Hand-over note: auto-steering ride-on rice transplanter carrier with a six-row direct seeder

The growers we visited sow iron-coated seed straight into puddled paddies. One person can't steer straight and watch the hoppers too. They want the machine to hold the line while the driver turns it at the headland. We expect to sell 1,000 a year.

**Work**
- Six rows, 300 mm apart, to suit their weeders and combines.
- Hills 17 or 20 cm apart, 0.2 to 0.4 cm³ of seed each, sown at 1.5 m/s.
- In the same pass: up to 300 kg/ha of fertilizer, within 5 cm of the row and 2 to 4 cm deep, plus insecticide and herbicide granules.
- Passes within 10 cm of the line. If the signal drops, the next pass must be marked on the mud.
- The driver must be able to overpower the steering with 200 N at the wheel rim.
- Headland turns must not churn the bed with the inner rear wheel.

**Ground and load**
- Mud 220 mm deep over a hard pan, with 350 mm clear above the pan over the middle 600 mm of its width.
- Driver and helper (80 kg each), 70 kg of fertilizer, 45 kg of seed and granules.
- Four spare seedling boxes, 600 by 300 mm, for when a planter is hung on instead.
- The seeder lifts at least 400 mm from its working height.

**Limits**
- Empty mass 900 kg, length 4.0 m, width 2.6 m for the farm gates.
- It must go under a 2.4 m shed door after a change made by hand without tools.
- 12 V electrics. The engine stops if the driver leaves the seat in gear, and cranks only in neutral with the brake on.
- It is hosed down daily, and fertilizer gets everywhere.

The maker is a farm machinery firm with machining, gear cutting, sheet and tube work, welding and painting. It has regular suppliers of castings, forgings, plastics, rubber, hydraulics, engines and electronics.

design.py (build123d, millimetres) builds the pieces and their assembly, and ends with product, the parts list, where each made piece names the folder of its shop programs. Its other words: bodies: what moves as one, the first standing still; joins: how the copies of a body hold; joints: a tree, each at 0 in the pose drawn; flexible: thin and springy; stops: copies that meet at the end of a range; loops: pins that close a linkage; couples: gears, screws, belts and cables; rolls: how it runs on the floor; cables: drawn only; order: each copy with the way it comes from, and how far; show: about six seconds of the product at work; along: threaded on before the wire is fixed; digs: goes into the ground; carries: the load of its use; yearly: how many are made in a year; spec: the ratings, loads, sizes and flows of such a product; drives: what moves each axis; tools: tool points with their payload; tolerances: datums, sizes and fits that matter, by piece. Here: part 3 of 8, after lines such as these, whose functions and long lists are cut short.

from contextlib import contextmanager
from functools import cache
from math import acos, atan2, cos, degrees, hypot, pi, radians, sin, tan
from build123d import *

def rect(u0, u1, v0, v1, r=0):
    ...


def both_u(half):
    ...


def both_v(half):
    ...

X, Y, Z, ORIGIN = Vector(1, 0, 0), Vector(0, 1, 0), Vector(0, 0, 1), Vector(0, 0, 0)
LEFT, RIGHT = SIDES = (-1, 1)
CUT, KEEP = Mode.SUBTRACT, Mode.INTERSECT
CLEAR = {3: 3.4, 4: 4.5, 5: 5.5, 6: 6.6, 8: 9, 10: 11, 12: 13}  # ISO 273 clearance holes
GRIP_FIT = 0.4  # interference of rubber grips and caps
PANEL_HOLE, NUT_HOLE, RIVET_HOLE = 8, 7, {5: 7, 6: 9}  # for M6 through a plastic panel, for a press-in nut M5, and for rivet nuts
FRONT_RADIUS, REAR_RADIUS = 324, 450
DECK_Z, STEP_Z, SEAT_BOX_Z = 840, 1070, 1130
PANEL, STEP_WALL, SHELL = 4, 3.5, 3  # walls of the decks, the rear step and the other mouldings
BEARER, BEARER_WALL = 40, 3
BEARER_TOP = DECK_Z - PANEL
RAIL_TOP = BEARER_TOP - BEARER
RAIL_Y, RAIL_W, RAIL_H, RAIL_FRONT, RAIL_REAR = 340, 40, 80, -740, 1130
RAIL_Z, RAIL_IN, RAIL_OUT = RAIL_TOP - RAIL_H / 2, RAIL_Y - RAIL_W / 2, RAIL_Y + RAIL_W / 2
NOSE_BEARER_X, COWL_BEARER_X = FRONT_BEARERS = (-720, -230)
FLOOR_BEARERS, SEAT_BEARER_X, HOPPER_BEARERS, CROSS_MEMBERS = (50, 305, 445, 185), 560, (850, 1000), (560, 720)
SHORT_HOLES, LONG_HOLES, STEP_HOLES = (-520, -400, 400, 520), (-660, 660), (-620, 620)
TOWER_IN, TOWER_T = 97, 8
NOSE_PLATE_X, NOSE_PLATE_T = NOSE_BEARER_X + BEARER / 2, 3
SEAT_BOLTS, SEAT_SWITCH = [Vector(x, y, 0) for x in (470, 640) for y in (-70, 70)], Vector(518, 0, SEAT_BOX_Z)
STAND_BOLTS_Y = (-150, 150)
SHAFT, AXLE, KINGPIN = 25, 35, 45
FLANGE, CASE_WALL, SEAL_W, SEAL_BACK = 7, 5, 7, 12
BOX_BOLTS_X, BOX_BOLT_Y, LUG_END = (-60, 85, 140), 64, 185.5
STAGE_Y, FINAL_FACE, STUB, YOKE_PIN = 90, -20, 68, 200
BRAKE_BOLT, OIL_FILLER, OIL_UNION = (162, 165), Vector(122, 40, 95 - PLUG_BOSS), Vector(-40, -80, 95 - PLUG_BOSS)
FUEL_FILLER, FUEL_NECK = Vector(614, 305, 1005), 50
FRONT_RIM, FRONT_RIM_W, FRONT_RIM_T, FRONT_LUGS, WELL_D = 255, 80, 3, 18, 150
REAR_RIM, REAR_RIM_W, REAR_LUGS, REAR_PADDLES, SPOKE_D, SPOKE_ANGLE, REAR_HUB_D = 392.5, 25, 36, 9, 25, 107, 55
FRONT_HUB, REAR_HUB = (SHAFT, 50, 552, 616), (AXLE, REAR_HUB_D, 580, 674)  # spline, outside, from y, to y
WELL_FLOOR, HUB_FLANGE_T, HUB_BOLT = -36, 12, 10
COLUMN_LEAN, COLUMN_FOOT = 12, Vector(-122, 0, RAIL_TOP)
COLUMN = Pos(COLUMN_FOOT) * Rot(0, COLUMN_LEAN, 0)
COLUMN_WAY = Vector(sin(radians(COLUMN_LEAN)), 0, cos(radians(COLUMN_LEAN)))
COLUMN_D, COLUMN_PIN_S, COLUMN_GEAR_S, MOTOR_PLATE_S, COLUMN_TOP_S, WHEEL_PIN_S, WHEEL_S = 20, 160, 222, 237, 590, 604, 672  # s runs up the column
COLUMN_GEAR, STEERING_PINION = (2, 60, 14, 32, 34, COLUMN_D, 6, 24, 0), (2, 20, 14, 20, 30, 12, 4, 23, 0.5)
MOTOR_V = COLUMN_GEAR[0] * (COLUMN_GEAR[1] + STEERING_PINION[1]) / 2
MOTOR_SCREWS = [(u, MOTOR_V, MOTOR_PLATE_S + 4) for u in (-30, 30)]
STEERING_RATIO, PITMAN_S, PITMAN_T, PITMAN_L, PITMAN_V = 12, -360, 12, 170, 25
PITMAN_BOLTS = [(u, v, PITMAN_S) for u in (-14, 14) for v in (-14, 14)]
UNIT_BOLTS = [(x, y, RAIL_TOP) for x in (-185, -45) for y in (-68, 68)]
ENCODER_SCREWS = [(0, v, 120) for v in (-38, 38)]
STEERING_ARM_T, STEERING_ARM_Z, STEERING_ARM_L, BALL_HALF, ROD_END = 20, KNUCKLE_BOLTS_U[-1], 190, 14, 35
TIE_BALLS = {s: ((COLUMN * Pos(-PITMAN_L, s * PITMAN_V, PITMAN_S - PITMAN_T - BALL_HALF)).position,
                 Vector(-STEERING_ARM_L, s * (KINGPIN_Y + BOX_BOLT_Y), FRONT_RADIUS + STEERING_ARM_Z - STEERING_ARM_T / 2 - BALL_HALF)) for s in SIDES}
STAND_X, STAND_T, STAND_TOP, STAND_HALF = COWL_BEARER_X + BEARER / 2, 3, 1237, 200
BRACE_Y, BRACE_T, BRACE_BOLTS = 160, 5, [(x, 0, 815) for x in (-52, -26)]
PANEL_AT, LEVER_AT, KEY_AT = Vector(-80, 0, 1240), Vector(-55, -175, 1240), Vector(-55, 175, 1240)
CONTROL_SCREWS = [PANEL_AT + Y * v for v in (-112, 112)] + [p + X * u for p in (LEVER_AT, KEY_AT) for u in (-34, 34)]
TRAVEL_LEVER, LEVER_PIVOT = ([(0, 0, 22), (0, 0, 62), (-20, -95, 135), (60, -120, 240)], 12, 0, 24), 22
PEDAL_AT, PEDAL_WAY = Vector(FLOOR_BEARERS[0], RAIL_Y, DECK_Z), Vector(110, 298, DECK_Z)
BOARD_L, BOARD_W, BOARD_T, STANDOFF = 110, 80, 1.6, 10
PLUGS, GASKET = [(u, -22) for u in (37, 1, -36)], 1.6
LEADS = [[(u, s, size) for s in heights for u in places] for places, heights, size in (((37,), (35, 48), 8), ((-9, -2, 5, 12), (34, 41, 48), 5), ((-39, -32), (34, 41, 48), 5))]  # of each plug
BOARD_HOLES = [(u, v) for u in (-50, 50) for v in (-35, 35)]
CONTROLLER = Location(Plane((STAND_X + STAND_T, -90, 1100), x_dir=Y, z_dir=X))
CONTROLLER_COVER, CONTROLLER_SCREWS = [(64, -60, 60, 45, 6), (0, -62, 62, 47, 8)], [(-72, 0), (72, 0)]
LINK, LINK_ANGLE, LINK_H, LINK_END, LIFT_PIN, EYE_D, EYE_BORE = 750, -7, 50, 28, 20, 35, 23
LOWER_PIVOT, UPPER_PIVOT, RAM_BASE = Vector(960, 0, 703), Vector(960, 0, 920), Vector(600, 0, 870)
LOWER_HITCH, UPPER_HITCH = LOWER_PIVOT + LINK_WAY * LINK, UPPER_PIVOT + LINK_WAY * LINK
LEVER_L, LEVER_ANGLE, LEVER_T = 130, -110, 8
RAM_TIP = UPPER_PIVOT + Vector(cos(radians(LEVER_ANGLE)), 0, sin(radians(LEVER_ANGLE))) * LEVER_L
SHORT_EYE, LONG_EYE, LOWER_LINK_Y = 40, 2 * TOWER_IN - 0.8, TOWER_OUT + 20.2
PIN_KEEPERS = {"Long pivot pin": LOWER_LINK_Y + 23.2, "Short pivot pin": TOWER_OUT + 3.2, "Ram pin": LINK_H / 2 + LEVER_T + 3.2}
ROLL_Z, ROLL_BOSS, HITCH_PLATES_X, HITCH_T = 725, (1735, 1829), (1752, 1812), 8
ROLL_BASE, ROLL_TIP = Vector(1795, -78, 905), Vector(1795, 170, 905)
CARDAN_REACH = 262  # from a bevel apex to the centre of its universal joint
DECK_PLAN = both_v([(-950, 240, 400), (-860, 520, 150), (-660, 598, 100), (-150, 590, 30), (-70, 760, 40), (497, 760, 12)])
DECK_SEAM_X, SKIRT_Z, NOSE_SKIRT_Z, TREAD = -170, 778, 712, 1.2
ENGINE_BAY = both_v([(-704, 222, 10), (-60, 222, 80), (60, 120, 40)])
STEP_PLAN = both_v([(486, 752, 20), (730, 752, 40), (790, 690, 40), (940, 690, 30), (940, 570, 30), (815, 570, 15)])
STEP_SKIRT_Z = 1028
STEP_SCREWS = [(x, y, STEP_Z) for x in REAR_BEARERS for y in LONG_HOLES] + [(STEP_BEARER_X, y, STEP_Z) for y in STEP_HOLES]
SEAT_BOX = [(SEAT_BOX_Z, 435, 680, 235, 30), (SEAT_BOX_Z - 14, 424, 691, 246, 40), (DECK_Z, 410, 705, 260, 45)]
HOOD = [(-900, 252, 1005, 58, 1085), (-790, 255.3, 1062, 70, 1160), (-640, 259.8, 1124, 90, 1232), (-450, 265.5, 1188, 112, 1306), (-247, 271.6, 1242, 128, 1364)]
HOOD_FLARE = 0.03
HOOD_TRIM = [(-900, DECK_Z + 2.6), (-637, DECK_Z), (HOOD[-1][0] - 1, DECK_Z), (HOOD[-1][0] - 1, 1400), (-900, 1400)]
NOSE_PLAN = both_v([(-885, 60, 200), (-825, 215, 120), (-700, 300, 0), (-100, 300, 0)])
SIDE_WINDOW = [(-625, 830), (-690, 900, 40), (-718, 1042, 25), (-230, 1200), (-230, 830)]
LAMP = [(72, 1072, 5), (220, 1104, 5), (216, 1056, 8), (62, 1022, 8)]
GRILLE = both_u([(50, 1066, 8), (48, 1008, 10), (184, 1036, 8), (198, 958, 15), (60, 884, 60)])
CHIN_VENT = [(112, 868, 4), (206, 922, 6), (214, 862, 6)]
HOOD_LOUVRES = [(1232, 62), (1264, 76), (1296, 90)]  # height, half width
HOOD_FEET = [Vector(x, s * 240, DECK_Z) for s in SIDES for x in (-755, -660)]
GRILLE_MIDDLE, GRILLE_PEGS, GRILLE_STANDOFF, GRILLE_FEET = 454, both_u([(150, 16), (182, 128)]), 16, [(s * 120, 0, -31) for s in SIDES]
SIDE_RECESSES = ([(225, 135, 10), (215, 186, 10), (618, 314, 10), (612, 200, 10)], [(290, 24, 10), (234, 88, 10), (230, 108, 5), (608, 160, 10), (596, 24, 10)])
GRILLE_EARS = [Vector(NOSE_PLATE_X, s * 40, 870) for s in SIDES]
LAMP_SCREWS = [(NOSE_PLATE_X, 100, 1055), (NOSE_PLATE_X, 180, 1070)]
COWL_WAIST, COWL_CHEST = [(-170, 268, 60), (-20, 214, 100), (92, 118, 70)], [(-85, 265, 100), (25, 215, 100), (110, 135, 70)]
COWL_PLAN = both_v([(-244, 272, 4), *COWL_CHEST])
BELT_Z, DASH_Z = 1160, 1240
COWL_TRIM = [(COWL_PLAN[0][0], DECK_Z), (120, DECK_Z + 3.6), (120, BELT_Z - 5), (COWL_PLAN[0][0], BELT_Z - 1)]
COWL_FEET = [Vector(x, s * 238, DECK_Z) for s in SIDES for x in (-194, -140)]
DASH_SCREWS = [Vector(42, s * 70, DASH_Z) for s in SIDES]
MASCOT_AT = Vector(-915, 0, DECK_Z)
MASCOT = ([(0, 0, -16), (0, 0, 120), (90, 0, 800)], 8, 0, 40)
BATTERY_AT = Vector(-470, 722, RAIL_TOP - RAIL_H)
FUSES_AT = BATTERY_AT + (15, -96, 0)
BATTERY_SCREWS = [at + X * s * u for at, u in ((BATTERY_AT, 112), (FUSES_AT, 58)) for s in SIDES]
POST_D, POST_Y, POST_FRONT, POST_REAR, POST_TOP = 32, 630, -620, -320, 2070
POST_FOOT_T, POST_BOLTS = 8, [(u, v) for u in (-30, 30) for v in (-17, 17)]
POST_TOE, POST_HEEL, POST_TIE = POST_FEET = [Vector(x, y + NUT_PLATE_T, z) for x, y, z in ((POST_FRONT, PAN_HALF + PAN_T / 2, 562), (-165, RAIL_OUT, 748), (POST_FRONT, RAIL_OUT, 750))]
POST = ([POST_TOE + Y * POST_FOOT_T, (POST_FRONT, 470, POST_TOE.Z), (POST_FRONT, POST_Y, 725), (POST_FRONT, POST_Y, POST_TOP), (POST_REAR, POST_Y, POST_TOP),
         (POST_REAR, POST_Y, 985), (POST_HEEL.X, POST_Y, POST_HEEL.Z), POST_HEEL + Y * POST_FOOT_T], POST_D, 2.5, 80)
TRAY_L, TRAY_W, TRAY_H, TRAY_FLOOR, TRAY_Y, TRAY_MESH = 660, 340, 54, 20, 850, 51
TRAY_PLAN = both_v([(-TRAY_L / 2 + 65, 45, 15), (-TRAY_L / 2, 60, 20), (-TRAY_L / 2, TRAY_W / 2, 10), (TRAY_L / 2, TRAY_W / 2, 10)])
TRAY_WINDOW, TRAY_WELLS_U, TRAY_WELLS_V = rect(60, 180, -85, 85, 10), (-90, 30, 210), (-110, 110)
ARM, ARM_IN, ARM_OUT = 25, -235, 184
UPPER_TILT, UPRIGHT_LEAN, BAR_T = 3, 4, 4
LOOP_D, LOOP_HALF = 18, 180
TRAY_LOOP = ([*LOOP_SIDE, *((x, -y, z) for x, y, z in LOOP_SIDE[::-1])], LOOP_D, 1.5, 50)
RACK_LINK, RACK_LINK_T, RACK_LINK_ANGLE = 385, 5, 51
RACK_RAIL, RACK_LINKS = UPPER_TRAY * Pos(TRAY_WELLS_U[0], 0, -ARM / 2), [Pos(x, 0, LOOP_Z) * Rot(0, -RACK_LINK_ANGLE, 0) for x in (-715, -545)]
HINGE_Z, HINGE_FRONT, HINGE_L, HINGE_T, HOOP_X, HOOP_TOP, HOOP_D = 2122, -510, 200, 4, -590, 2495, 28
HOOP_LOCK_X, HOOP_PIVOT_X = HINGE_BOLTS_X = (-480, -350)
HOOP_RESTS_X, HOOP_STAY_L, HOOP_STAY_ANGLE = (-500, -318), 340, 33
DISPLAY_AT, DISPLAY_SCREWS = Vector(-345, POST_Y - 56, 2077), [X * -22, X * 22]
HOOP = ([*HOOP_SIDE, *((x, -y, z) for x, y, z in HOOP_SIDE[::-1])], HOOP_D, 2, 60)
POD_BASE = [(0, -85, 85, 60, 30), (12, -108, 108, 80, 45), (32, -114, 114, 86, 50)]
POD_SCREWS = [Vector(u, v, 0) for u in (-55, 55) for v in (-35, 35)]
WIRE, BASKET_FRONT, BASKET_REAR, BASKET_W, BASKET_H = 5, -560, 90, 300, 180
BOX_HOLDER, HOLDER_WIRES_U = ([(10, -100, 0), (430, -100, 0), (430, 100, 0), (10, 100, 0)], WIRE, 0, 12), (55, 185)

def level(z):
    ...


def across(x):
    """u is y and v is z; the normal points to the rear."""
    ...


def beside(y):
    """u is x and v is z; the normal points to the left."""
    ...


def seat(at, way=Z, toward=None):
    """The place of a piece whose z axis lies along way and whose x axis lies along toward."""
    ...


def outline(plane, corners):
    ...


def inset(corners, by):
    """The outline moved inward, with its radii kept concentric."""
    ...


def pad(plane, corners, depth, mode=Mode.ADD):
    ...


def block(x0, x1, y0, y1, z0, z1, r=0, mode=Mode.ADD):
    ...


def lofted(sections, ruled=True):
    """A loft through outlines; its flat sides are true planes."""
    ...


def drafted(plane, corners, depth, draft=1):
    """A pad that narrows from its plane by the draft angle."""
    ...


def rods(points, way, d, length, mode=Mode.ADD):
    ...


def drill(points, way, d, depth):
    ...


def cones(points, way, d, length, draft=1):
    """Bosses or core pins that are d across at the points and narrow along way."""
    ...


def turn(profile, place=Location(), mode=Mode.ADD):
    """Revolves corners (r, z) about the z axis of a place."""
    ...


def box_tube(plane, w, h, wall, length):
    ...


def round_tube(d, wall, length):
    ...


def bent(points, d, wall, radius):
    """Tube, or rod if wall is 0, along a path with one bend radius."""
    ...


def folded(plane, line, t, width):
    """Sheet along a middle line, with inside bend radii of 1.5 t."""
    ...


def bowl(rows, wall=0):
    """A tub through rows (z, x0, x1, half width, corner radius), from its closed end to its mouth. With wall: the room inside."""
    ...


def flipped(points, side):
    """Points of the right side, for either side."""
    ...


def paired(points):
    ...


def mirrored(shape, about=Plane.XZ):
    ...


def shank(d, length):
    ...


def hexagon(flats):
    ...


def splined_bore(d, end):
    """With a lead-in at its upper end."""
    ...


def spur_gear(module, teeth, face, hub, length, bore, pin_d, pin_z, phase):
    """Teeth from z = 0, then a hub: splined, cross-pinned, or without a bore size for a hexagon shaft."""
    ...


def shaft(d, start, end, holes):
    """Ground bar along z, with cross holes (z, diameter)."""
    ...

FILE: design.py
def make_fuel_filler():
    """Rises from the top of the tank through the step, beside the seat"""
    top = STEP_Z + 4 - FUEL_FILLER.Z
    with BuildPart() as part:
        turn([(FUEL_NECK / 2 - 3, 0), (FUEL_NECK / 2, 0), (FUEL_NECK / 2, top), (33, top), (33, top + 22, 5), (0, top + 22), (0, top + 16), (FUEL_NECK / 2 - 3, top + 16)])
    return part.part


# ---------------------------------------------------------------- wheels

def hub(spline, d, start, end):
    with BuildPart() as part:
        turn([(0, 0), (d / 2, 0), (d / 2, end - start - 1), (d / 2 - 1, end - start), (0, end - start)])
        splined_bore(spline, end - start)
    return part.part


def make_front_hub():
    return hub(*FRONT_HUB)


def make_rear_hub():
    return hub(*REAR_HUB)


def make_front_rim():
    with BuildPart() as part:
        turn(rect(FRONT_RIM - FRONT_RIM_T, FRONT_RIM, -FRONT_RIM_W / 2, FRONT_RIM_W / 2))
    return part.part


def make_hub_flange():
    """The floor of the well: it ties the hub to both skins of the wheel, with 80 MPa under the wheel's load and a side push of 1 kN"""
    with BuildPart() as part:
        turn(rect(FRONT_HUB[1] / 2 + 0.1, WELL_D / 2 - 2.1, WELL_FLOOR, WELL_FLOOR + HUB_FLANGE_T))
    return part.part


def make_front_wheel_disc():
    with BuildPart() as part:
        turn(rect(WELL_D / 2 + 0.1, FRONT_RIM - FRONT_RIM_T - 0.1, WELL_FLOOR, WELL_FLOOR + 3))
    return part.part


def make_front_wheel_face():
    with BuildPart() as part:
        turn(rect(WELL_D / 2 - 2, FRONT_RIM - FRONT_RIM_T - 0.1, 37, 38.5))
    return part.part


def make_hub_well():
    with BuildPart() as part:
        turn(rect(WELL_D / 2 - 2, WELL_D / 2, WELL_FLOOR, 37))
    return part.part


def two_way(corners, depth, draft=2):
    """A pad that is drafted to both sides of z = 0."""
    narrow = inset(corners, depth * tan(radians(draft)))
    return lofted([(level(-depth), narrow), (level(0), corners), (level(depth), narrow)])


def ring_of(solid, count, first=0):
    add([solid.rotate(Axis.Z, first + 360 * k / count) for k in range(count)])


def make_front_tyre():
    inner, half = FRONT_RIM - FRONT_RIM_T, FRONT_RIM_W / 2
    with BuildPart() as part:
        turn(both_v([(FRONT_RIM, half), (inner, half), (inner + 0.5, half + 6), (275, half + 6, 10), (278, 0)]))
        ring_of(two_way(both_v([(FRONT_RIM + 3, 17), (FRONT_RADIUS, 12, 7)]), half + 12), FRONT_LUGS, 90)
    return part.part


def make_rear_rim():
    section = rect(REAR_RIM - REAR_RIM_W / 2, REAR_RIM + REAR_RIM_W / 2, -REAR_RIM_W / 2, REAR_RIM_W / 2, 6)
    with BuildPart() as part:
        turn(section)
        turn(inset(section, 3), mode=CUT)
    return part.part


def make_spoke():
    with BuildPart() as part:
        round_tube(SPOKE_D, 3, REAR_RIM - (REAR_RIM_W + REAR_HUB_D) / 2 - 0.25)
    return part.part


def make_star_plate():
    corners = [(r * cos(radians(a + k)), r * sin(radians(a + k)), blend) for k in (0, 120, 240) for r, a, blend in ((290, -3.5, 4), (290, 3.5, 4), (100, 60, 420))]
    with BuildPart() as part:
        pad(level(SPOKE_D / 2), corners, 4)
        drill([Z * SPOKE_D / 2], Z, REAR_HUB_D + 0.2, 4)
    return part.part


def make_rear_tyre():
    inner, outer, half = REAR_RIM - REAR_RIM_W / 2 + 6, REAR_RIM + REAR_RIM_W / 2, REAR_RIM_W / 2
    with BuildPart() as part:
        turn(both_v([(inner, half), (inner + 1, 26, 4), (420, 27, 15), (436, 0)]))
        ring_of(two_way([(412, -22), (REAR_RADIUS, -12, 8), (REAR_RADIUS, 12, 8), (412, 22)], 17, 5), REAR_LUGS)
        ring_of(two_way([(inner + 3, -11, 3), (445, -8, 5), (445, 8, 5), (inner + 3, 11, 3)], 58), REAR_PADDLES, 25)
        turn(both_v([(inner - 1, half), (outer, half, 6)]), mode=CUT)
    return part.part


# ---------------------------------------------------------------- steering and controls

def column_at(z):
    return COLUMN_FOOT + COLUMN_WAY * ((z - COLUMN_FOOT.Z) / COLUMN_WAY.Z)


def make_steering_plate():
    with BuildPart() as part:
        block(COWL_BEARER_X - 15, FLOOR_BEARERS[0] + 15, -88, 88, RAIL_TOP - 8, RAIL_TOP, 8)
        drill([COLUMN_FOOT], -Z, 72, 8)
        drill(UNIT_BOLTS, -Z, 8, 8)
    return part.part


def make_power_steering_unit():
    with BuildPart() as part:
        turn([(0, PITMAN_S + 15), (22, PITMAN_S + 15), (26, 8), (55, 22), (55, 120, 5), (16.05, 120), (16.05, 90), (0, 90)], COLUMN)
        block(-198, -32, -80, 80, RAIL_TOP, RAIL_TOP + 14, 12)
        drill([spot(COLUMN, 0, 0, 90)], -COLUMN_WAY, 25.1, 90 - PITMAN_S)
        drill(UNIT_BOLTS, Z, CLEAR[8], 14)
        drill([spot(COLUMN, *p) for p in ENCODER_SCREWS], -COLUMN_WAY, 6, 12)
    return part.part


def make_power_steering_input():
    with BuildPart() as part:
        turn([(0, 90), (16, 90), (16, 175), (COLUMN_D / 2, 175), (COLUMN_D / 2, 142), (0, 142)])
        drill([(-20, 0, COLUMN_PIN_S)], X, 6, 40)
    return part.part


def make_power_steering_output():
    with BuildPart() as part:
        turn([(0, PITMAN_S), (29, PITMAN_S), (29, PITMAN_S + 14.9), (12.5, PITMAN_S + 14.9), (12.5, 89), (0, 89)])
        drill(PITMAN_BOLTS, Z, 8, 15)
    return part.part


def make_steering_encoder():
    with BuildPart() as part:
        turn([(16.5, 120), (46, 120), (46, 124), (30, 124), (30, 138, 2), (16.5, 138)])
        drill(ENCODER_SCREWS, Z, CLEAR[6], 4)
    return part.part


def make_pitman_arm():
    with BuildPart() as part:
        pad(level(PITMAN_S - PITMAN_T), both_v([(32, 32, 15), (-110, 24, 60), (-PITMAN_L + 12, 44, 12), (-PITMAN_L - 19, 44, 15)]), PITMAN_T)
        drill(PITMAN_BOLTS, -Z, 8.4, PITMAN_T)
        drill([(-PITMAN_L, s * PITMAN_V, PITMAN_S) for s in SIDES], -Z, 12, PITMAN_T)
    return part.part


def make_steering_arm():
    """Lies flat round the knuckle's neck, on a bolt at each side of it."""
    side, tip = BOX_BOLT_Y + 12, -STEERING_ARM_L - 15
    with BuildPart() as part:
        pad(level(-STEERING_ARM_T / 2), [(-FLANGE, side), (tip, side + 2, 13), (tip, side - 26, 13), (-100, 30, 50), (-62, -side, 25), (-FLANGE, -side),
                                         (-FLANGE, -51), (-52, -51, 38), (-52, 51, 38), (-FLANGE, 51)], STEERING_ARM_T)
        drill([(-FLANGE, s * BOX_BOLT_Y, 0) for s in SIDES], -X, 10, 28)
        drill([(-STEERING_ARM_L, BOX_BOLT_Y, -STEERING_ARM_T / 2)], Z, 12, STEERING_ARM_T)
    return part.part


def tie_rod_length():
    return (TIE_BALLS[RIGHT][0] - TIE_BALLS[RIGHT][1]).length - 2 * ROD_END


def make_tie_rod():
    with BuildPart() as part:
        rods([ORIGIN], Z, 20, tie_rod_length())
        drill([ORIGIN, Z * (tie_rod_length() - 28)], Z, 12, 28)
    return part.part


def make_rod_end():
    with BuildPart() as part:
        Cylinder(17, 8)
        rods([X * 14], X, 12, ROD_END + 6)
        pad(across(ROD_END - 7), hexagon(18), 7)
        Sphere(12.03, mode=CUT)
    return part.part


def make_rod_end_ball():
    with BuildPart() as part:
        Sphere(12)
        Cylinder(7.5, 2 * BALL_HALF)
        Cylinder(6.05, 2 * BALL_HALF, mode=CUT)
    return part.part


def make_column_stand():
    x, z = STAND_X + STAND_T / 2, STAND_TOP - STAND_T / 2
    with BuildPart() as part:
        folded(beside(STAND_HALF), [(x, RAIL_TOP + 4), (x, z), (60, z)], STAND_T, 2 * STAND_HALF)
        for s in SIDES:
            pad(level(STAND_TOP - 5), [(-22, s * STAND_HALF), (60, s * STAND_HALF), (60, s * 100)], 10, CUT)
        pad(across(STAND_X), rect(-105, 105, 760, 930, 20), STAND_T, CUT)
        drill([column_at(z) + Z * 5], -Z, 41.8, 10)
        drill([*DASH_SCREWS, *CONTROL_SCREWS], -Z, RIVET_HOLE[6], 10)
        drill([PANEL_AT, LEVER_AT, KEY_AT], -Z, 20, 10)
        drill([(STAND_X, y, BEARER_TOP - BEARER / 2) for y in STAND_BOLTS_Y], X, CLEAR[6], STAND_T)
        drill([spot(CONTROLLER, *p) for p in BOARD_HOLES], -X, 3, STAND_T)
        drill([spot(CONTROLLER, *p) for p in CONTROLLER_SCREWS], -X, RIVET_HOLE[6], STAND_T)
    return part.part


def make_stand_brace():
    front, top = STAND_X + STAND_T, STAND_TOP - STAND_T
    with BuildPart() as part:
        pad(beside(BRACE_T / 2), [(front, 830), (front + 20, 830, 5), (-48, 1130, 4), (-66, 802, 5), (-12, 802, 5), (-2, top), (-44, top), (front, 870)], BRACE_T)
        drill([Vector(p) - Y * 5 for p in BRACE_BOLTS], Y, 10, 10)
    return part.part


def make_brace_lug():
    with BuildPart() as part:
        pad(beside(4), rect(-68, FLOOR_BEARERS[0] - BEARER / 2, RAIL_TOP, BEARER_TOP - 2, 2), 8)
        drill([Vector(p) - Y * 5 for p in BRACE_BOLTS], Y, 8, 10)
    return part.part


def make_column_tube():
    with BuildPart() as part:
        turn(rect(18, 20, MOTOR_PLATE_S + 4, COLUMN_TOP_S))
    return part.part


def make_motor_plate():
    with BuildPart() as part:
        block(-42, 42, -30, MOTOR_V + 36, MOTOR_PLATE_S, MOTOR_PLATE_S + 4, 15)
        drill([Z * MOTOR_PLATE_S], Z, 37, 4)
        drill([(0, MOTOR_V, MOTOR_PLATE_S)], Z, 20, 4)
        drill(MOTOR_SCREWS, -Z, CLEAR[6], 4)
    return part.part


def make_column_bush():
    with BuildPart() as part:
        turn(rect(COLUMN_D / 2 + 0.08, 18, 0, 20))
    return part.part


def make_column_shaft():
    return shaft(COLUMN_D, 143, 640, [(s, 6) for s in (COLUMN_PIN_S, COLUMN_GEAR_S - COLUMN_GEAR[7], WHEEL_PIN_S)])


def make_column_gear():
    return spur_gear(*COLUMN_GEAR)


def make_steering_pinion():
    return spur_gear(*STEERING_PINION)


def make_steering_motor():
    with BuildPart() as part:
        turn([(6.05, 0), (38, 0), (38, 50, 3), (31, 50), (31, 135, 5), (0, 135), (0, 30), (6.05, 30)], Pos(0, MOTOR_V, MOTOR_PLATE_S + 4))
        drill(MOTOR_SCREWS, Z, 6, 12)
    return part.part


def make_steering_motor_shaft():
    return shaft(12, COLUMN_GEAR_S - 30, MOTOR_PLATE_S + 34, [(COLUMN_GEAR_S - STEERING_PINION[7], 4)])


def make_steering_wheel():
    with BuildPart() as part:
        with Locations(Z * WHEEL_S):
            Torus(166, 14)
        turn([(0, COLUMN_TOP_S + 3), (16, COLUMN_TOP_S + 3), (16, 614), (55, 622), (62, 656, 10), (0, 660)])
        for angle in (0, 110, 250):
            add(Solid.make_cylinder(10, 128, Plane((42, 0, 636), z_dir=(124, 0, 36))).rotate(Axis.Z, angle))
        drill([Z * COLUMN_TOP_S], Z, COLUMN_D, 51)
        drill([(-20, 0, WHEEL_PIN_S)], X, 6, 40)
    return part.part


def make_instrument_panel():
    with BuildPart() as part:
        pad(beside(95), [(-22, 0), (24, 0), (20, 22, 5), (-45, 100, 4), (-54, 92)], 190)
        block(-12, 12, -124, 124, 0, 3, 6)
        drill([Y * -112, Y * 112], Z, CLEAR[6], 3)
    return part.part


def control_base():
    block(-44, 44, -18, 18, 0, 3, 8)
    drill([X * -34, X * 34], Z, CLEAR[6], 3)


def make_key_switch():
    with BuildPart() as part:
        control_base()
        block(-25, 25, -17, 17, 3, 24, 6)
        turn([(0, 24), (8, 24), (8, 34), (17, 34), (17, 44, 6), (0, 44)], Pos(-10, 0, 0))
        block(15, 18, -10, 10, 24, 46, 1)
    return part.part


def make_lever_pivot():
    with BuildPart() as part:
        control_base()
        pad(beside(17), [(-25, 3), (25, 3), (25, 44, 6), (-25, 44, 6)], 34)
        drill([(0, -10.1, LEVER_PIVOT)], Y, 30.1, 20.2)
        pad(beside(10.1), both_u([(9 / cos(radians(20)), LEVER_PIVOT), (9 / cos(radians(20)) + 30 * tan(radians(20)), LEVER_PIVOT + 30)]), 20.2, CUT)
    return part.part


def lever_socket(height):
    rods([Y * -10], Y, 30, 20)
    block(-9, 9, -10, 10, 0, height)


def make_lever_socket():
    with BuildPart() as part:
        lever_socket(38)
        drill([Z * 38], -Z, 12, 18)
    return part.part


def make_brake_pedal():
    with BuildPart() as part:
        lever_socket(130)
        pad(beside(45), [(18, 105, 3), (26, 115, 3), (-18, 160, 3), (-26, 150, 3)], 90)
    return part.part


def make_travel_lever():
    with BuildPart() as part:
        bent(*TRAVEL_LEVER)
    return part.part


def make_controller_board():
    with BuildPart() as part:
        block(-BOARD_L / 2, BOARD_L / 2, -BOARD_W / 2, BOARD_W / 2, 0, BOARD_T)
        drill(BOARD_HOLES, Z, 3.2, BOARD_T)
    return part.part


def make_board_spacer():
    with BuildPart() as part:
        pad(level(0), hexagon(5.5), STANDOFF)
        rods([ORIGIN], -Z, 3, 5)
        drill([Z * STANDOFF], -Z, 3, 7)
    return part.part


def make_thermal_pad():
    """Leads the power stages' heat into the column stand"""
    with BuildPart() as part:
        block(-52, 48, -14, 6, 0, STANDOFF)
    return part.part


def cable_gate(grow=0):
    return drafted(level(0), rect(-48 - grow, 48 + grow, -50, -41), 56 + grow)


def make_controller_cover():
    """Goes on over the plugged harness, which leaves downward through its gate."""
    with BuildPart() as part:
        add([bowl(CONTROLLER_COVER), drafted(level(0), rect(-82, 82, -12, 12, 8), SHELL)])
        add([bowl(CONTROLLER_COVER, 2.5), cable_gate()], mode=CUT)
        drill(CONTROLLER_SCREWS, Z, CLEAR[6], SHELL)
    return part.part


def make_controller_gasket():
    """The cover squeezes it by a fifth."""
    with BuildPart() as part:
        pad(level(0), both_v(both_u([(82, 12, 6), (65, 12, 3), (65, 51, 10)])), 2)
        block(-57, 57, -41, 41, 0, 2, 3, CUT)
        drill(CONTROLLER_SCREWS, Z, CLEAR[6], 2)
    return part.part


def make_cable_seal():
    with BuildPart() as part:
        add(cable_gate(0.3))
        for v0, v1 in ((-50, -47.2), (-42.4, -40.6)):  # lips on both sides of the cover's wall
            block(-52, 52, v0, v1, 0.4, 58)
        for u, s, size in sum(LEADS, []):
            drill([(u, -40, s - GASKET)], -Y, size, 12)
    return part.part


# ---------------------------------------------------------------- lift linkage

def link(width):
    with BuildPart() as part:
        box_tube(across(-LINK_END), width, LINK_H, 3, LINK + 2 * LINK_END)
        drill([(x, -width, 0) for x in (0, LINK)], Y, EYE_D, 2 * width)
    return part.part


def make_upper_link():
    return link(LINK_H)


def make_lower_link():
    return link(30)


def eye(length):
    with BuildPart() as part:
        turn(rect(EYE_BORE / 2, EYE_D / 2, -length / 2, length / 2))
    return part.part


def make_long_eye():
    return eye(LONG_EYE)


def make_short_eye():
    return eye(SHORT_EYE)


def make_bush(bore, outside, length):
    with BuildPart() as part:
        turn(rect(bore / 2 + 0.05, outside / 2, -length / 2, length / 2))
    return part.part


def make_lift_lever():
    along, down = [(cos(radians(a)), sin(radians(a))) for a in (LINK_ANGLE, LEVER_ANGLE)]
    at = lambda way, s, off, r: (way[0] * s - way[1] * off, way[1] * s + way[0] * off, r)
    with BuildPart() as part:
        pad(beside(LEVER_T / 2), [at(along, -30, 30, 25), at(along, 240, 18, 10), at(along, 240, -18, 10), at(along, 50, -48, 50), at(down, LEVER_L + 26, 26, 22), at(down, LEVER_L + 26, -26, 22)], LEVER_T)
        drill([Y * -LEVER_T], Y, EYE_D + 0.3, 2 * LEVER_T)
        drill([RAM_TIP - UPPER_PIVOT - Y * LEVER_T], Y, LIFT_PIN + 0.3, 2 * LEVER_T)
    return part.part


def make_pin_keeper():
    """Its slot takes the cross pin, and stops the pivot pin from turning"""
    with BuildPart() as part:
        block(-23, 21, -20, 20, 0, 6, 13)
        drill([ORIGIN], Z, LIFT_PIN + 1, 6)
        block(-16.5, 23, -3.15, 3.15, 0, 6, mode=CUT)
    return part.part


def pivot_pin(name):
    reach = PIN_KEEPERS[name]
    return shaft(LIFT_PIN, -reach - 10, reach + 10, [(-reach, 6), (reach, 6)])


def make_long_pivot_pin():
    return pivot_pin("Long pivot pin")


def make_short_pivot_pin():
    return pivot_pin("Short pivot pin")


def make_ram_pin():
    return pivot_pin("Ram pin")


def make_lift_cylinder():
    with BuildPart() as part:
        rods([Y * -LONG_EYE / 2], Y, 40, LONG_EYE)
        turn([(0, 14), (30, 14, 5), (30, 225, 3), (12.55, 225), (12.55, 190), (25, 190), (25, 40), (0, 40)])
        drill([Y * -LONG_EYE / 2], Y, LIFT_PIN + 0.1, LONG_EYE)
    return part.part


def make_lift_piston_rod():
    reach = (RAM_TIP - RAM_BASE).length
    with BuildPart() as part:
        rods([Z * 80], Z, 49.9, 25)
        rods([Z * 80], Z, 25, reach - 92)
        rods([(0, 1 - LINK_H / 2, reach)], Y, 40, LINK_H - 2)
        drill([(0, -LINK_H, reach)], Y, LIFT_PIN + 0.1, 2 * LINK_H)
    return part.part


def make_lift_valve():
    with BuildPart() as part:
        pad(beside(0), rect(-110, -35, -70, -28, 4), 34)
        rods([(-110, -17, -49)], -X, 32, 50)
        drill([(-45, 0, -45), (-70, 0, -45)], -Y, CLEAR[6], 34)
    return part.part


def make_hitch_cheek():
    with BuildPart() as part:
        pad(beside(TOWER_T / 2), [(1675, 582, 28), (1740, 582, 28), (1820, 660, 15), (1820, 790, 15), (1760, 858, 20), (1675, 858, 28)], TOWER_T)
        drill([p - Y * TOWER_T for p in (LOWER_HITCH, UPPER_HITCH)], Y, LIFT_PIN + 0.3, 2 * TOWER_T)
    return part.part


def make_hitch_front_plate():
    with BuildPart() as part:
        pad(across(0), [(-TOWER_IN, -55), (TOWER_IN, -55), (TOWER_IN, 55), (-30, 55, 30), (-58, 200, 12), (-TOWER_IN, 200, 12)], HITCH_T)
        drill([ORIGIN], X, 50.3, HITCH_T)
    return part.part


def make_hitch_rear_plate():
    with BuildPart() as part:
        pad(across(0), rect(-TOWER_IN, TOWER_IN, -55, 55), HITCH_T)
        drill([ORIGIN], X, 50.3, HITCH_T)
    return part.part


def make_roll_boss():
    length, r = ROLL_BOSS[1] - ROLL_BOSS[0], AXLE / 2 + 2
    with BuildPart() as part:
        turn([(r, 0), (25, 0), (25, length - 1), (24, length), (r + 0.5, length), (r, length - 0.5)])
    return part.part


def make_roll_pin():
    return shaft(AXLE, -24, ROLL_BOSS[1] - ROLL_BOSS[0] + 18, [(-6.5, 12)])


def make_actuator_stud():
    with BuildPart() as part:
        round_tube(28, 9, 20)
    return part.part


def make_shoulder_screw():
    with BuildPart() as part:
        turn([(0, -46), (5, -46), (5, -30), (6, -30), (6, 0), (9, 0), (9, 9), (0, 9)])
        pad(level(4), hexagon(6), 5, CUT)
    return part.part


def make_roll_actuator():
    with BuildPart() as part:
        rods([X * -14.8], X, 28, 29.6)
        rods([Z * 8], Z, 20, 14)
        pad(level(20), rect(-20, 20, -20, 62, 18), 30)
        rods([Z * 50], Z, 36, 130)
        rods([(0, 42, 50)], Z, 38, 80)
        drill([Z * 90], Z, 26.1, 70)
        drill([Z * 150], Z, 20.1, 30)
        drill([X * -15], X, 12.1, 30)
    return part.part


def make_roll_actuator_rod():
    reach = (ROLL_TIP - ROLL_BASE).length
    with BuildPart() as part:
        rods([Z * 115], Z, 26, 20)
        rods([Z * 115], Z, 20, reach - 123)
        rods([(-14.8, 0, reach)], X, 28, 29.6)
        drill([(-15, 0, reach)], X, 12.1, 30)
    return part.part


def fork(stem):
    """A yoke with its ears on the x axis and its stem along +z."""
    for x in (-34, 25):
        pad(across(x), [(-12, -12, 11), (12, -12, 11), (12, 46), (-12, 46)], 9)
    block(-34, 34, -12, 12, 38, 48)
    rods([Z * 42], Z, *stem)
    drill([X * -34], X, 14.1, 68)


def make_cardan_yoke():
    with BuildPart() as part:
        fork((40, 32))
        drill([Z * 49], Z, SHAFT, 25)
        drill([(-25, 0, CARDAN_REACH - YOKE_PIN)], X, 8, 50)
    return part.part


def make_cardan_cross():
    with BuildPart() as part:
        for way in (X, Y):
            rods([way * -33], way, 14, 66)
        block(-24.9, 24.9, -8, 8, -8, 8)
        block(-8, 8, -24.9, 24.9, -8, 8)
    return part.part

def make_cardan_tube():
    with BuildPart() as part:
        fork((30, 280))
        pad(level(55), hexagon(19.1), 300, CUT)
    return part.part


def make_cardan_bar():
    with BuildPart() as part:
        fork((23, 12))
        pad(level(50), hexagon(19), 275)
    return part.part


# ---------------------------------------------------------------- deck, hood, cowl and seat

def platform(plan, top, low, wall=0):
    """An upturned tray with a broken edge and a drafted skirt."""
    rows = [(top - wall, 7 + 0.4 * wall), (top - 7 - 0.4 * wall, wall), (low - wall, wall - (top - low) / 18)]
    return lofted([(level(z), inset(plan, by)) for z, by in rows])


def deck_body(wall=0):
    return platform(DECK_PLAN, DECK_Z, NOSE_SKIRT_Z, wall)


def treads(z, spans):
    add([drafted(level(z), rect(x - 3.5, x + 3.5, y0, y1), TREAD, 30) for x, y0, y1 in spans])


def ribs(z, spans):
    add([drafted(level(z - PANEL), rect(x0, x1, y - 1.1, y + 1.1), -25) for x0, x1, y in spans])


def deck_shell():
    add(deck_body())
    add(deck_body(PANEL), mode=CUT)
    pad(beside(800), [(-800, NOSE_SKIRT_Z - 1), (-690, SKIRT_Z), (600, SKIRT_Z), (600, NOSE_SKIRT_Z - 1)], 1600, CUT)
    add(drafted(level(DECK_Z + 1), ENGINE_BAY, -8), mode=CUT)


def make_front_deck():
    with BuildPart() as part:
        deck_shell()
        pad(beside(800), [(DECK_SEAM_X - 3, DECK_Z + 5), (600, DECK_Z + 5), (600, 700), (DECK_SEAM_X, 700)], 1600, CUT)
        treads(DECK_Z, [(x, *sorted((s * 300, s * 560))) for x in range(-690, -250, 35) for s in SIDES])
        ribs(DECK_Z, [(-690, -260, s * y) for y in (290, 450, 540) for s in SIDES])
        drill([(x, y, DECK_Z) for x in FRONT_BEARERS for y in SHORT_HOLES], -Z, PANEL_HOLE, PANEL)
        drill([*HOOD_FEET, *grille_feet(), *COWL_FEET], -Z, CLEAR[5], PANEL)
        drill([MASCOT_AT], -Z, CLEAR[8], PANEL)
    return part.part


def make_floor_deck():
    with BuildPart() as part:
        deck_shell()
        pad(beside(800), [(DECK_SEAM_X + 3, DECK_Z + 5), (-1000, DECK_Z + 5), (-1000, 700), (DECK_SEAM_X, 700)], 1600, CUT)
        for s in SIDES:
            add(drafted(level(SKIRT_Z), rect(485, 510, s * RAIL_Y - 23, s * RAIL_Y + 23), RAIL_TOP + 3 - SKIRT_Z), mode=CUT)
        treads(DECK_Z, [(x, *sorted((s * 370, s * 630))) for x in range(-95, 140, 35) for s in SIDES] + [(x, -630, 630) for x in range(150, 390, 35)])
        drill([(x, y, DECK_Z) for x in FLOOR_BEARERS for y in LONG_HOLES], -Z, PANEL_HOLE, PANEL)
        drill([PEDAL_WAY], -Z, 20, PANEL)
        add(cones([(OIL_FILLER.X, OIL_FILLER.Y, DECK_Z - PANEL)], Z, 37, PANEL), mode=CUT)
        drill(COWL_FEET, -Z, CLEAR[5], PANEL)
        drill([PEDAL_AT + X * u for u in (-34, 34)], -Z, PANEL_HOLE, PANEL)
    return part.part


def step_body(wall=0):
    return platform(STEP_PLAN, STEP_Z, DECK_Z, wall) + bowl(SEAT_BOX, wall)


def make_rear_step():
    with BuildPart() as part:
        add(step_body())
        add(step_body(STEP_WALL), mode=CUT)
        pad(beside(800), [(512, 800), (526, STEP_SKIRT_Z, 12), (1200, STEP_SKIRT_Z), (1200, 800)], 1600, CUT)
        treads(STEP_Z, [(x, *sorted((s * (350 if s == RIGHT and abs(x - FUEL_FILLER.X) < 40 else 290), s * 640))) for x in range(520, 740, 35) for s in SIDES])
        for at, size in ((Vector(FUEL_FILLER.X, FUEL_FILLER.Y, STEP_Z), FUEL_NECK + 4), (SEAT_SWITCH, 16)):
            add(cones([at - Z * STEP_WALL], Z, size, STEP_WALL), mode=CUT)
        drill(STEP_SCREWS, -Z, PANEL_HOLE, STEP_WALL)
        drill([p + Z * SEAT_BOX_Z for p in SEAT_BOLTS], -Z, CLEAR[10], PANEL)
    return part.part


@cache
def hood_body(wall=0):
    sections = []
    for x, half, shoulder, crown, top in HOOD:
        corners = both_u([(half, DECK_Z - 40, 0), (half, shoulder, 45), (crown + 68, shoulder + 26, 25), (crown, top - 6, 45), (0, top, 250)])
        sections.append((across(x), inset(corners, wall)))
    nose = Solid.extrude(outline(level(700), inset(NOSE_PLAN, wall)), Z * 800)
    return (lofted(sections, ruled=False) & nose).solid()


def widthwise(corners):
    return Solid.extrude(outline(beside(300), corners), Y * -600)


def nose_opening(corners, play=0):
    """A way through the nose that narrows forward from the nose plate."""
    return drafted(across(NOSE_PLATE_X), inset(corners, -2 - play), -200)


def flipped_u(corners, side):
    return [(side * c[0], *c[1:]) for c in corners]


def foot(point, front, rear, outer):
    """A ledge inside a side wall, for a screw from under the deck."""
    side = 1 if point.Y > 0 else -1
    return drafted(across(front), rect(*sorted((point.Y - 13 * side, outer * side)), DECK_Z - 5, DECK_Z + 5.5), rear - front, 0.6)


def foot_seats(points, root):
    return [(p + Z * (5.5 - abs(p.X - root) * tan(radians(0.6))), Z) for p in points]


def make_hood():
    with BuildPart() as part:
        add(hood_body())
        add(hood_body(SHELL).cut(*(foot(p, -850, p.X + 12, 280) for p in HOOD_FEET[1::2])), mode=CUT)
        add(widthwise(HOOD_TRIM), mode=KEEP)
        pad(beside(300), SIDE_WINDOW, 600, CUT)
        add([nose_opening(GRILLE, 1), *(nose_opening(flipped_u(c, s), 1) for c in (LAMP, CHIN_VENT) for s in SIDES)], mode=CUT)
        add([drafted(across(-400), rect(*sorted((s * 5, s * half)), z - 4, z + 17, 6), -300, 0.6) for z, half in HOOD_LOUVRES for s in SIDES], mode=CUT)
        drill(HOOD_FEET, Z, NUT_HOLE, 8)
    return part.part


def grille_body(wall=0):
    return (hood_body(wall) & drafted(across(NOSE_PLATE_X + wall), inset(GRILLE, wall - 2), -200)).solid()


def make_front_grille():
    with BuildPart() as part:
        add(grille_body())
        add([drafted(across(NOSE_PLATE_X), rect(p.Y - 10, p.Y + 10, p.Z - 9, p.Z + 30, 5), -SHELL) for p in GRILLE_EARS])
        add(grille_body(SHELL), mode=CUT)
        for s in SIDES:
            for z, reach in ((912, 130), (934, 170), (956, 170), (978, 165)):
                rise = (reach - 45) / 4
                add(drafted(across(-800), flipped_u([(45, z, 3), (reach, z + rise, 3), (reach, z + rise + 12, 3), (45, z + 12, 3)], s), -100), mode=CUT)
        drill(GRILLE_EARS, -X, NUT_HOLE, SHELL)
    return part.part


def make_head_lamp(side):
    with BuildPart() as part:
        add(nose_opening(flipped_u(LAMP, side)))
        add(hood_body(), mode=KEEP)
        drill(flipped(LAMP_SCREWS, side), -X, 5, 12)
    return part.part


def make_nose_plate():
    """Carries the lamps and the grille behind the hood's nose"""
    with BuildPart() as part:
        pad(across(NOSE_PLATE_X), both_u([(208, RAIL_TOP + 4, 5), (208, 1085, 10)]), NOSE_PLATE_T)
        pad(across(NOSE_PLATE_X), both_u([(60, 905, 20), (170, 965, 15), (160, 1010, 15)]), NOSE_PLATE_T, CUT)
        drill([*paired(LAMP_SCREWS), *GRILLE_EARS], X, CLEAR[5], NOSE_PLATE_T)
        drill(paired([(NOSE_PLATE_X, 150, 1062)]), X, 16, NOSE_PLATE_T)
        drill([(NOSE_PLATE_X, y, BEARER_TOP - BEARER / 2) for y in STAND_BOLTS_Y], X, CLEAR[6], NOSE_PLATE_T)
    return part.part


def side_grille_place(side):
    return seat((HOOD[0][0], side * HOOD[0][1], DECK_Z), (-HOOD_FLARE, side, 0), (-side, -HOOD_FLARE, 0))


def grille_bracket_place(side):
    return side_grille_place(side) * Pos(-side * GRILLE_MIDDLE, 0, 0)


def grille_feet():
    return [spot(grille_bracket_place(s), *p) for s in SIDES for p in GRILLE_FEET]


def make_grille_bracket():
    """Holds the rubber grommets into which a side grille's pegs push"""
    middle = -GRILLE_STANDOFF - 1
    with BuildPart() as part:
        folded(across(-196), [(142, middle), (1, middle), (1, -42)], 2, 392)
        pad(level(middle - 5), both_u([(140, 32, 15), (168, 110, 15), (168, 150)]), 10, CUT)
        drill([(u, v, 0) for u, v in GRILLE_PEGS], -Z, 10, 20)
        drill(GRILLE_FEET, Y, RIVET_HOLE[5], 2)
    return part.part


def recess_cores(side):
    return [drafted(level(0), inset(flipped_u(window, -side), -1.5), -9.5, 20) for window in SIDE_RECESSES]


def side_grille(side):
    """Pulls off by hand for the daily checks of oil, coolant and air cleaner. Its face lies on z = 0; u runs along the hood's flank from the front."""
    with BuildPart() as part:
        add(drafted(level(-SHELL), [(272, 0), (215, 62, 35), (188, 199, 22), (652, 350, 4), (652, 0)], SHELL))
        add(cones([(GRILLE_MIDDLE + u, v, -SHELL) for u, v in GRILLE_PEGS], -Z, 6, GRILLE_STANDOFF + 5, 0.6))
        for window in SIDE_RECESSES:
            add(drafted(level(-SHELL), inset(window, -2), -8, 20))
            add(drafted(level(0), window, -8, 20), mode=CUT)
        slots = [(u, 40, 92 + (u - 230) / 7.5) for u in range(310, 580, 24)] + [(u, 150 + (u - 225) / 6, 172 + (u - 215) / 3.2) for u in range(262, 600, 24)]
        add([drafted(level(-12), rect(u - 5, u + 5, low, high), 5) for u, low, high in slots], mode=CUT)
    return part.part if side == LEFT else mirrored(part.part, Plane.YZ)


def make_left_side_grille():
    return side_grille(LEFT)


def make_right_side_grille():
    return side_grille(RIGHT)


def cowl_body(wall=0):
    """Drawn in below the knees, to leave room for the feet."""
    rows = ((DECK_Z - 10 - 5 * wall, COWL_WAIST), (1035 + wall / 3, COWL_WAIST), (1075 + wall / 3, COWL_CHEST), (BELT_Z + 5 * wall, COWL_CHEST))
    return lofted([(level(z), inset(both_v([(-300, 275), *plan]), wall)) for z, plan in rows])


def make_cowl():
    with BuildPart() as part:
        add(cowl_body())
        add(cowl_body(SHELL).cut(*(foot(p, 20, -210, 290) for p in COWL_FEET[1::2])), mode=CUT)
        add(widthwise(COWL_TRIM), mode=KEEP)
        for s in SIDES:
            add([drafted(across(-170), rect(*sorted((s * y0, s * y1)), z, z + 14), 180, 0.6) for y0, y1 in ((210, 232), (242, 260)) for z in range(880, 990, 22)], mode=CUT)
            add([drafted(across(5), rect(*sorted((s * 20, s * 178)), z, z + 12, 4), 110, 0.6) for z in (*range(880, 1020, 22), 1088, 1110)], mode=CUT)
        drill(COWL_FEET, Z, NUT_HOLE, 8)
    return part.part


def dash_body(wall=0):
    top = both_v([(-241, 250, 4), (-90, 243, 80), (12, 197, 80), (88, 126, 50)])
    skirt = lofted([(level(BELT_Z - wall), inset(COWL_PLAN, wall)), (level(DASH_Z - 32 - wall / 3), inset(COWL_PLAN, wall + 1)), (level(DASH_Z - wall), inset(top, 0.7 * wall))])
    binnacle = bowl([(1358, -234, -170, 115, 25), (1335, -235, -140, 140, 25), (DASH_Z - 10, -237, -105, 210, 25)], wall)
    return skirt + binnacle


def make_dash():
    with BuildPart() as part:
        add(dash_body())
        add(dash_body(SHELL), mode=CUT)
        drill([column_at(DASH_Z)], -Z, 50, SHELL)
        drill(DASH_SCREWS, -Z, CLEAR[6], SHELL)
        drill(CONTROL_SCREWS, -Z, CLEAR[6], SHELL)
        drill([PANEL_AT, LEVER_AT, KEY_AT], -Z, 20, SHELL)
    return part.part


def make_seat():
    flank = [(250, 1175, 25), (640, 1160, 80), (696, 1540, 25), (640, 1548, 25), (560, 1290, 110), (250, 1245, 35)]
    with BuildPart() as part:
        pad(beside(230), flank, 460)
        pad(across(200), both_u([(205, 1150, 40), (228, 1300, 300), (190, 1540, 90)]), 520, KEEP)
        add(bowl([(1222, 150, 580, 140, 70), (1262, 130, 612, 180, 90), (1560, 100, 668, 200, 110)]), mode=CUT)
        block(440, 665, -130, 130, SEAT_BOX_Z, 1185, 20)
        block(490, 620, -50, 50, SEAT_BOX_Z, SEAT_BOX_Z + 6, 15, CUT)
        drill([p + Z * SEAT_BOX_Z for p in SEAT_BOLTS], Z, 8, 20)
    return part.part


def make_centre_sight_rod():
    with BuildPart() as part:
        bent(*MASCOT)
    return part.part


def make_sight_knob(bore, r, height):
    with BuildPart() as part:
        turn([(0, 0), (r / 2, 0), (r, 0.55 * height, r / 2), (r / 2, height, 2), (0, height)])
        drill([ORIGIN], Z, bore - GRIP_FIT, 15)
    return part.part


def make_battery_tray():
    with BuildPart() as part:
        folded(beside(70), both_u([(130, -55), (130, -1.5)]), 3, 70 + BATTERY_AT.Y - RAIL_IN)
        drill([p - BATTERY_AT for p in BATTERY_SCREWS], -Z, RIVET_HOLE[6], 3)
    return part.part


def make_battery():
    with BuildPart() as part:
        block(-98, 98, -63, 63, 0, 180, 6)
        block(-122, 122, -20, 20, 0, 6, 5)
        drill([X * -112, X * 112], Z, CLEAR[6], 6)
    return part.part


def make_fuse_box():
    with BuildPart() as part:
        block(-48, 48, -21, 21, 0, 52, 6)
        block(-68, 68, -10, 10, 0, 6, 5)
        drill([p - FUSES_AT for p in BATTERY_SCREWS[2:]], Z, CLEAR[6], 6)
    return part.part


def make_battery_cover():
    with BuildPart() as part:
        add(bowl([(228, -96, 96, 61, 10), (218, -102, 102, 67, 10), (170, -103, 103, 68, 10)]))
        block(-14, 14, -66, 66, 10, 175)
        block(-98, 98, -63, 63, 0, 180, 6, CUT)
    return part.part


# ---------------------------------------------------------------- racks, hoop and receiver

def make_right_post():
    with BuildPart() as part:
        bent(*POST)
    return part.part


def make_left_post():
    return mirrored(make_right_post())


def make_post_stay():
    """Ties the front leg to the rail under the deck"""
    root, leg = POST_TIE.Y + POST_FOOT_T, POST_Y - POST_D / 2
    with BuildPart() as part:
        pad(across(-4), [(root, 724), (590, 724, 10), (leg, 757), (leg, 775), (root, 775)], 8)
    return part.part


def make_post_foot():
    with BuildPart() as part:
        block(-42, 42, -28, 28, 0, POST_FOOT_T, 8)
        drill(POST_BOLTS, Z, CLEAR[6], POST_FOOT_T)
        drill([ORIGIN], Z, 10, POST_FOOT_T)
    return part.part


def make_tray_arm():
    with BuildPart() as part:
        box_tube(beside(ARM_OUT), ARM, ARM, 2.5, ARM_OUT - ARM_IN)
        drill([(0, v, ARM / 2) for v in TRAY_WELLS_V], -Z, RIVET_HOLE[6], 2.5)
    return part.part


def make_arm_gusset():
    """Lies under a tray arm and half round the post"""
    with BuildPart() as part:
        pad(level(-BAR_T / 2), both_v([(0, 22, 2), (40, 14, 3)]), BAR_T)
        drill([Z * -BAR_T], Z, POST_D + 0.3, 2 * BAR_T)
    return part.part


def make_tray_loop():
    with BuildPart() as part:
        bent(*TRAY_LOOP)
        drill([link.position + Y * (s * LOOP_HALF - LOOP_D) for link in RACK_LINKS for s in SIDES], Y, CLEAR[6], 2 * LOOP_D)
    return part.part


def make_upright_bar():
    with BuildPart() as part:
        block(-10, 10, -LOOP_HALF - 8, LOOP_HALF + 8, -BAR_T, 0, 3)
        drill([(0, v, 0) for v in TRAY_WELLS_V], -Z, RIVET_HOLE[6], BAR_T)
    return part.part


def make_box_holder():
    with BuildPart() as part:
        bent(*BOX_HOLDER)
    return part.part


def make_holder_wire():
    with BuildPart() as part:
        rods([Y * -(LOOP_HALF + WIRE)], Y, WIRE, 2 * (LOOP_HALF + WIRE))
    return part.part


def make_rack_link():
    """The rack is bolted fast in its folded pose"""
    with BuildPart() as part:
        pad(beside(RACK_LINK_T / 2), rect(-14, RACK_LINK + 14, -13, 13, 12), RACK_LINK_T)
        drill([(u, -RACK_LINK_T / 2, 0) for u in (0, RACK_LINK)], Y, CLEAR[6], RACK_LINK_T)
    return part.part


def make_rack_rail():
    with BuildPart() as part:
        pad(beside(RACK_LINK_T / 2), rect(-14, RACK_LINK + 14, -21, 12, 12), RACK_LINK_T)
        drill([(RACK_RAIL.inverse() * link * Pos(RACK_LINK, -RACK_LINK_T / 2, 0)).position for link in RACK_LINKS], Y, 6, RACK_LINK_T)
    return part.part


def tray_wells(wall=0):
    return cones([(u, v, TRAY_FLOOR + wall) for u in TRAY_WELLS_U for v in TRAY_WELLS_V], -Z, 27 - 2 * wall, TRAY_FLOOR, 2)


def make_seedling_tray():
    under, slant = level(TRAY_FLOOR - SHELL), 0.6
    with BuildPart() as part:
        add([drafted(under, [(u - LOOP_HALF * lean + e, -LOOP_HALF) for e in (-1.3, 1.3)] + [(u + LOOP_HALF * lean + e, LOOP_HALF) for e in (1.3, -1.3)], -14)
             for lean in (slant, -slant) for u in range(-8 * TRAY_MESH, 9 * TRAY_MESH, TRAY_MESH)])
        pad(level(0), inset(TRAY_PLAN, 1.5), TRAY_FLOOR, KEEP)
        sides = [drafted(level(TRAY_FLOOR), rect(10 - TRAY_L / 2, TRAY_L / 2 - 10, *sorted((s * TRAY_W / 2, s * (TRAY_W / 2 - 3.6)))), TRAY_H - TRAY_FLOOR) for s in SIDES]
        floor = drafted(level(TRAY_FLOOR), TRAY_PLAN, -TRAY_FLOOR) - drafted(level(0), inset(TRAY_PLAN, 2.7), TRAY_FLOOR - SHELL)
        add([floor, *sides, drafted(under, inset(TRAY_WINDOW, -SHELL), -15), *tray_wells()])
        add([drafted(level(0), TRAY_WINDOW, TRAY_FLOOR + 1), *tray_wells(SHELL)], mode=CUT)
        drill([(u, v, 0) for u in TRAY_WELLS_U for v in TRAY_WELLS_V], Z, PANEL_HOLE, SHELL)
    return part.part


def make_hoop_hinge():
    """One cheek; with the lock pins drawn, the hoop folds back and over, and the machine stands 2,150 high."""
    with BuildPart() as part:
        pad(beside(HINGE_T / 2), rect(HINGE_FRONT, HINGE_FRONT + HINGE_L, POST_TOP - 6, HINGE_Z + 24, 12), HINGE_T)
        drill([(x, -20, HINGE_Z) for x in HINGE_BOLTS_X], Y, 8.4, 40)
    return part.part


def make_hoop_rest():
    with BuildPart() as part:
        Cylinder(5, POST_D)
    return part.part


def make_hinge_washer():
    with BuildPart() as part:
        round_tube(20, 5.8, (POST_D - HOOP_D) / 2 - 0.05)
    return part.part


def make_lock_pin():
    with BuildPart() as part:
        turn([*shank(8, POST_D + 2 * HINGE_T + 8), (7, 0), (7, 12), (12, 16), (12, 22, 3), (0, 22)])
    return part.part


def make_display_shelf():
    with BuildPart() as part:
        block(-34, 34, -16, POST_Y - POST_D / 2 - HINGE_T - DISPLAY_AT.Y, -BAR_T, 0, 3)
        drill(DISPLAY_SCREWS, -Z, CLEAR[5], BAR_T)
    return part.part


def make_antenna_hoop():
    with BuildPart() as part:
        bent(*HOOP)
        drill([(x, -700, HINGE_Z) for x in HINGE_BOLTS_X], Y, 8.4, 1400)
    return part.part


def make_hoop_stay():
    """Braces the left leg to its foot; both ends are mitred to lie on the tube."""
    slope = tan(radians(HOOP_STAY_ANGLE))
    with BuildPart() as part:
        rods([Z * -10], Z, 10, HOOP_STAY_L + 20)
        pad(beside(6), [(-6, 6 * slope), (6, -6 * slope), (6, HOOP_STAY_L + 6 / slope), (-6, HOOP_STAY_L - 6 / slope)], 12, KEEP)
    return part.part


def make_pod_plate():
    with BuildPart() as part:
        block(-72, 72, -50, 50, -3, 0, 12)
        drill(POD_SCREWS, -Z, CLEAR[6], 3)
    return part.part


def make_receiver_base():
    with BuildPart() as part:
        add(bowl(POD_BASE))
        rods([(40, 80, 20)], Y, 16, 20)
        drill(POD_SCREWS, Z, 6, 12)
    return part.part
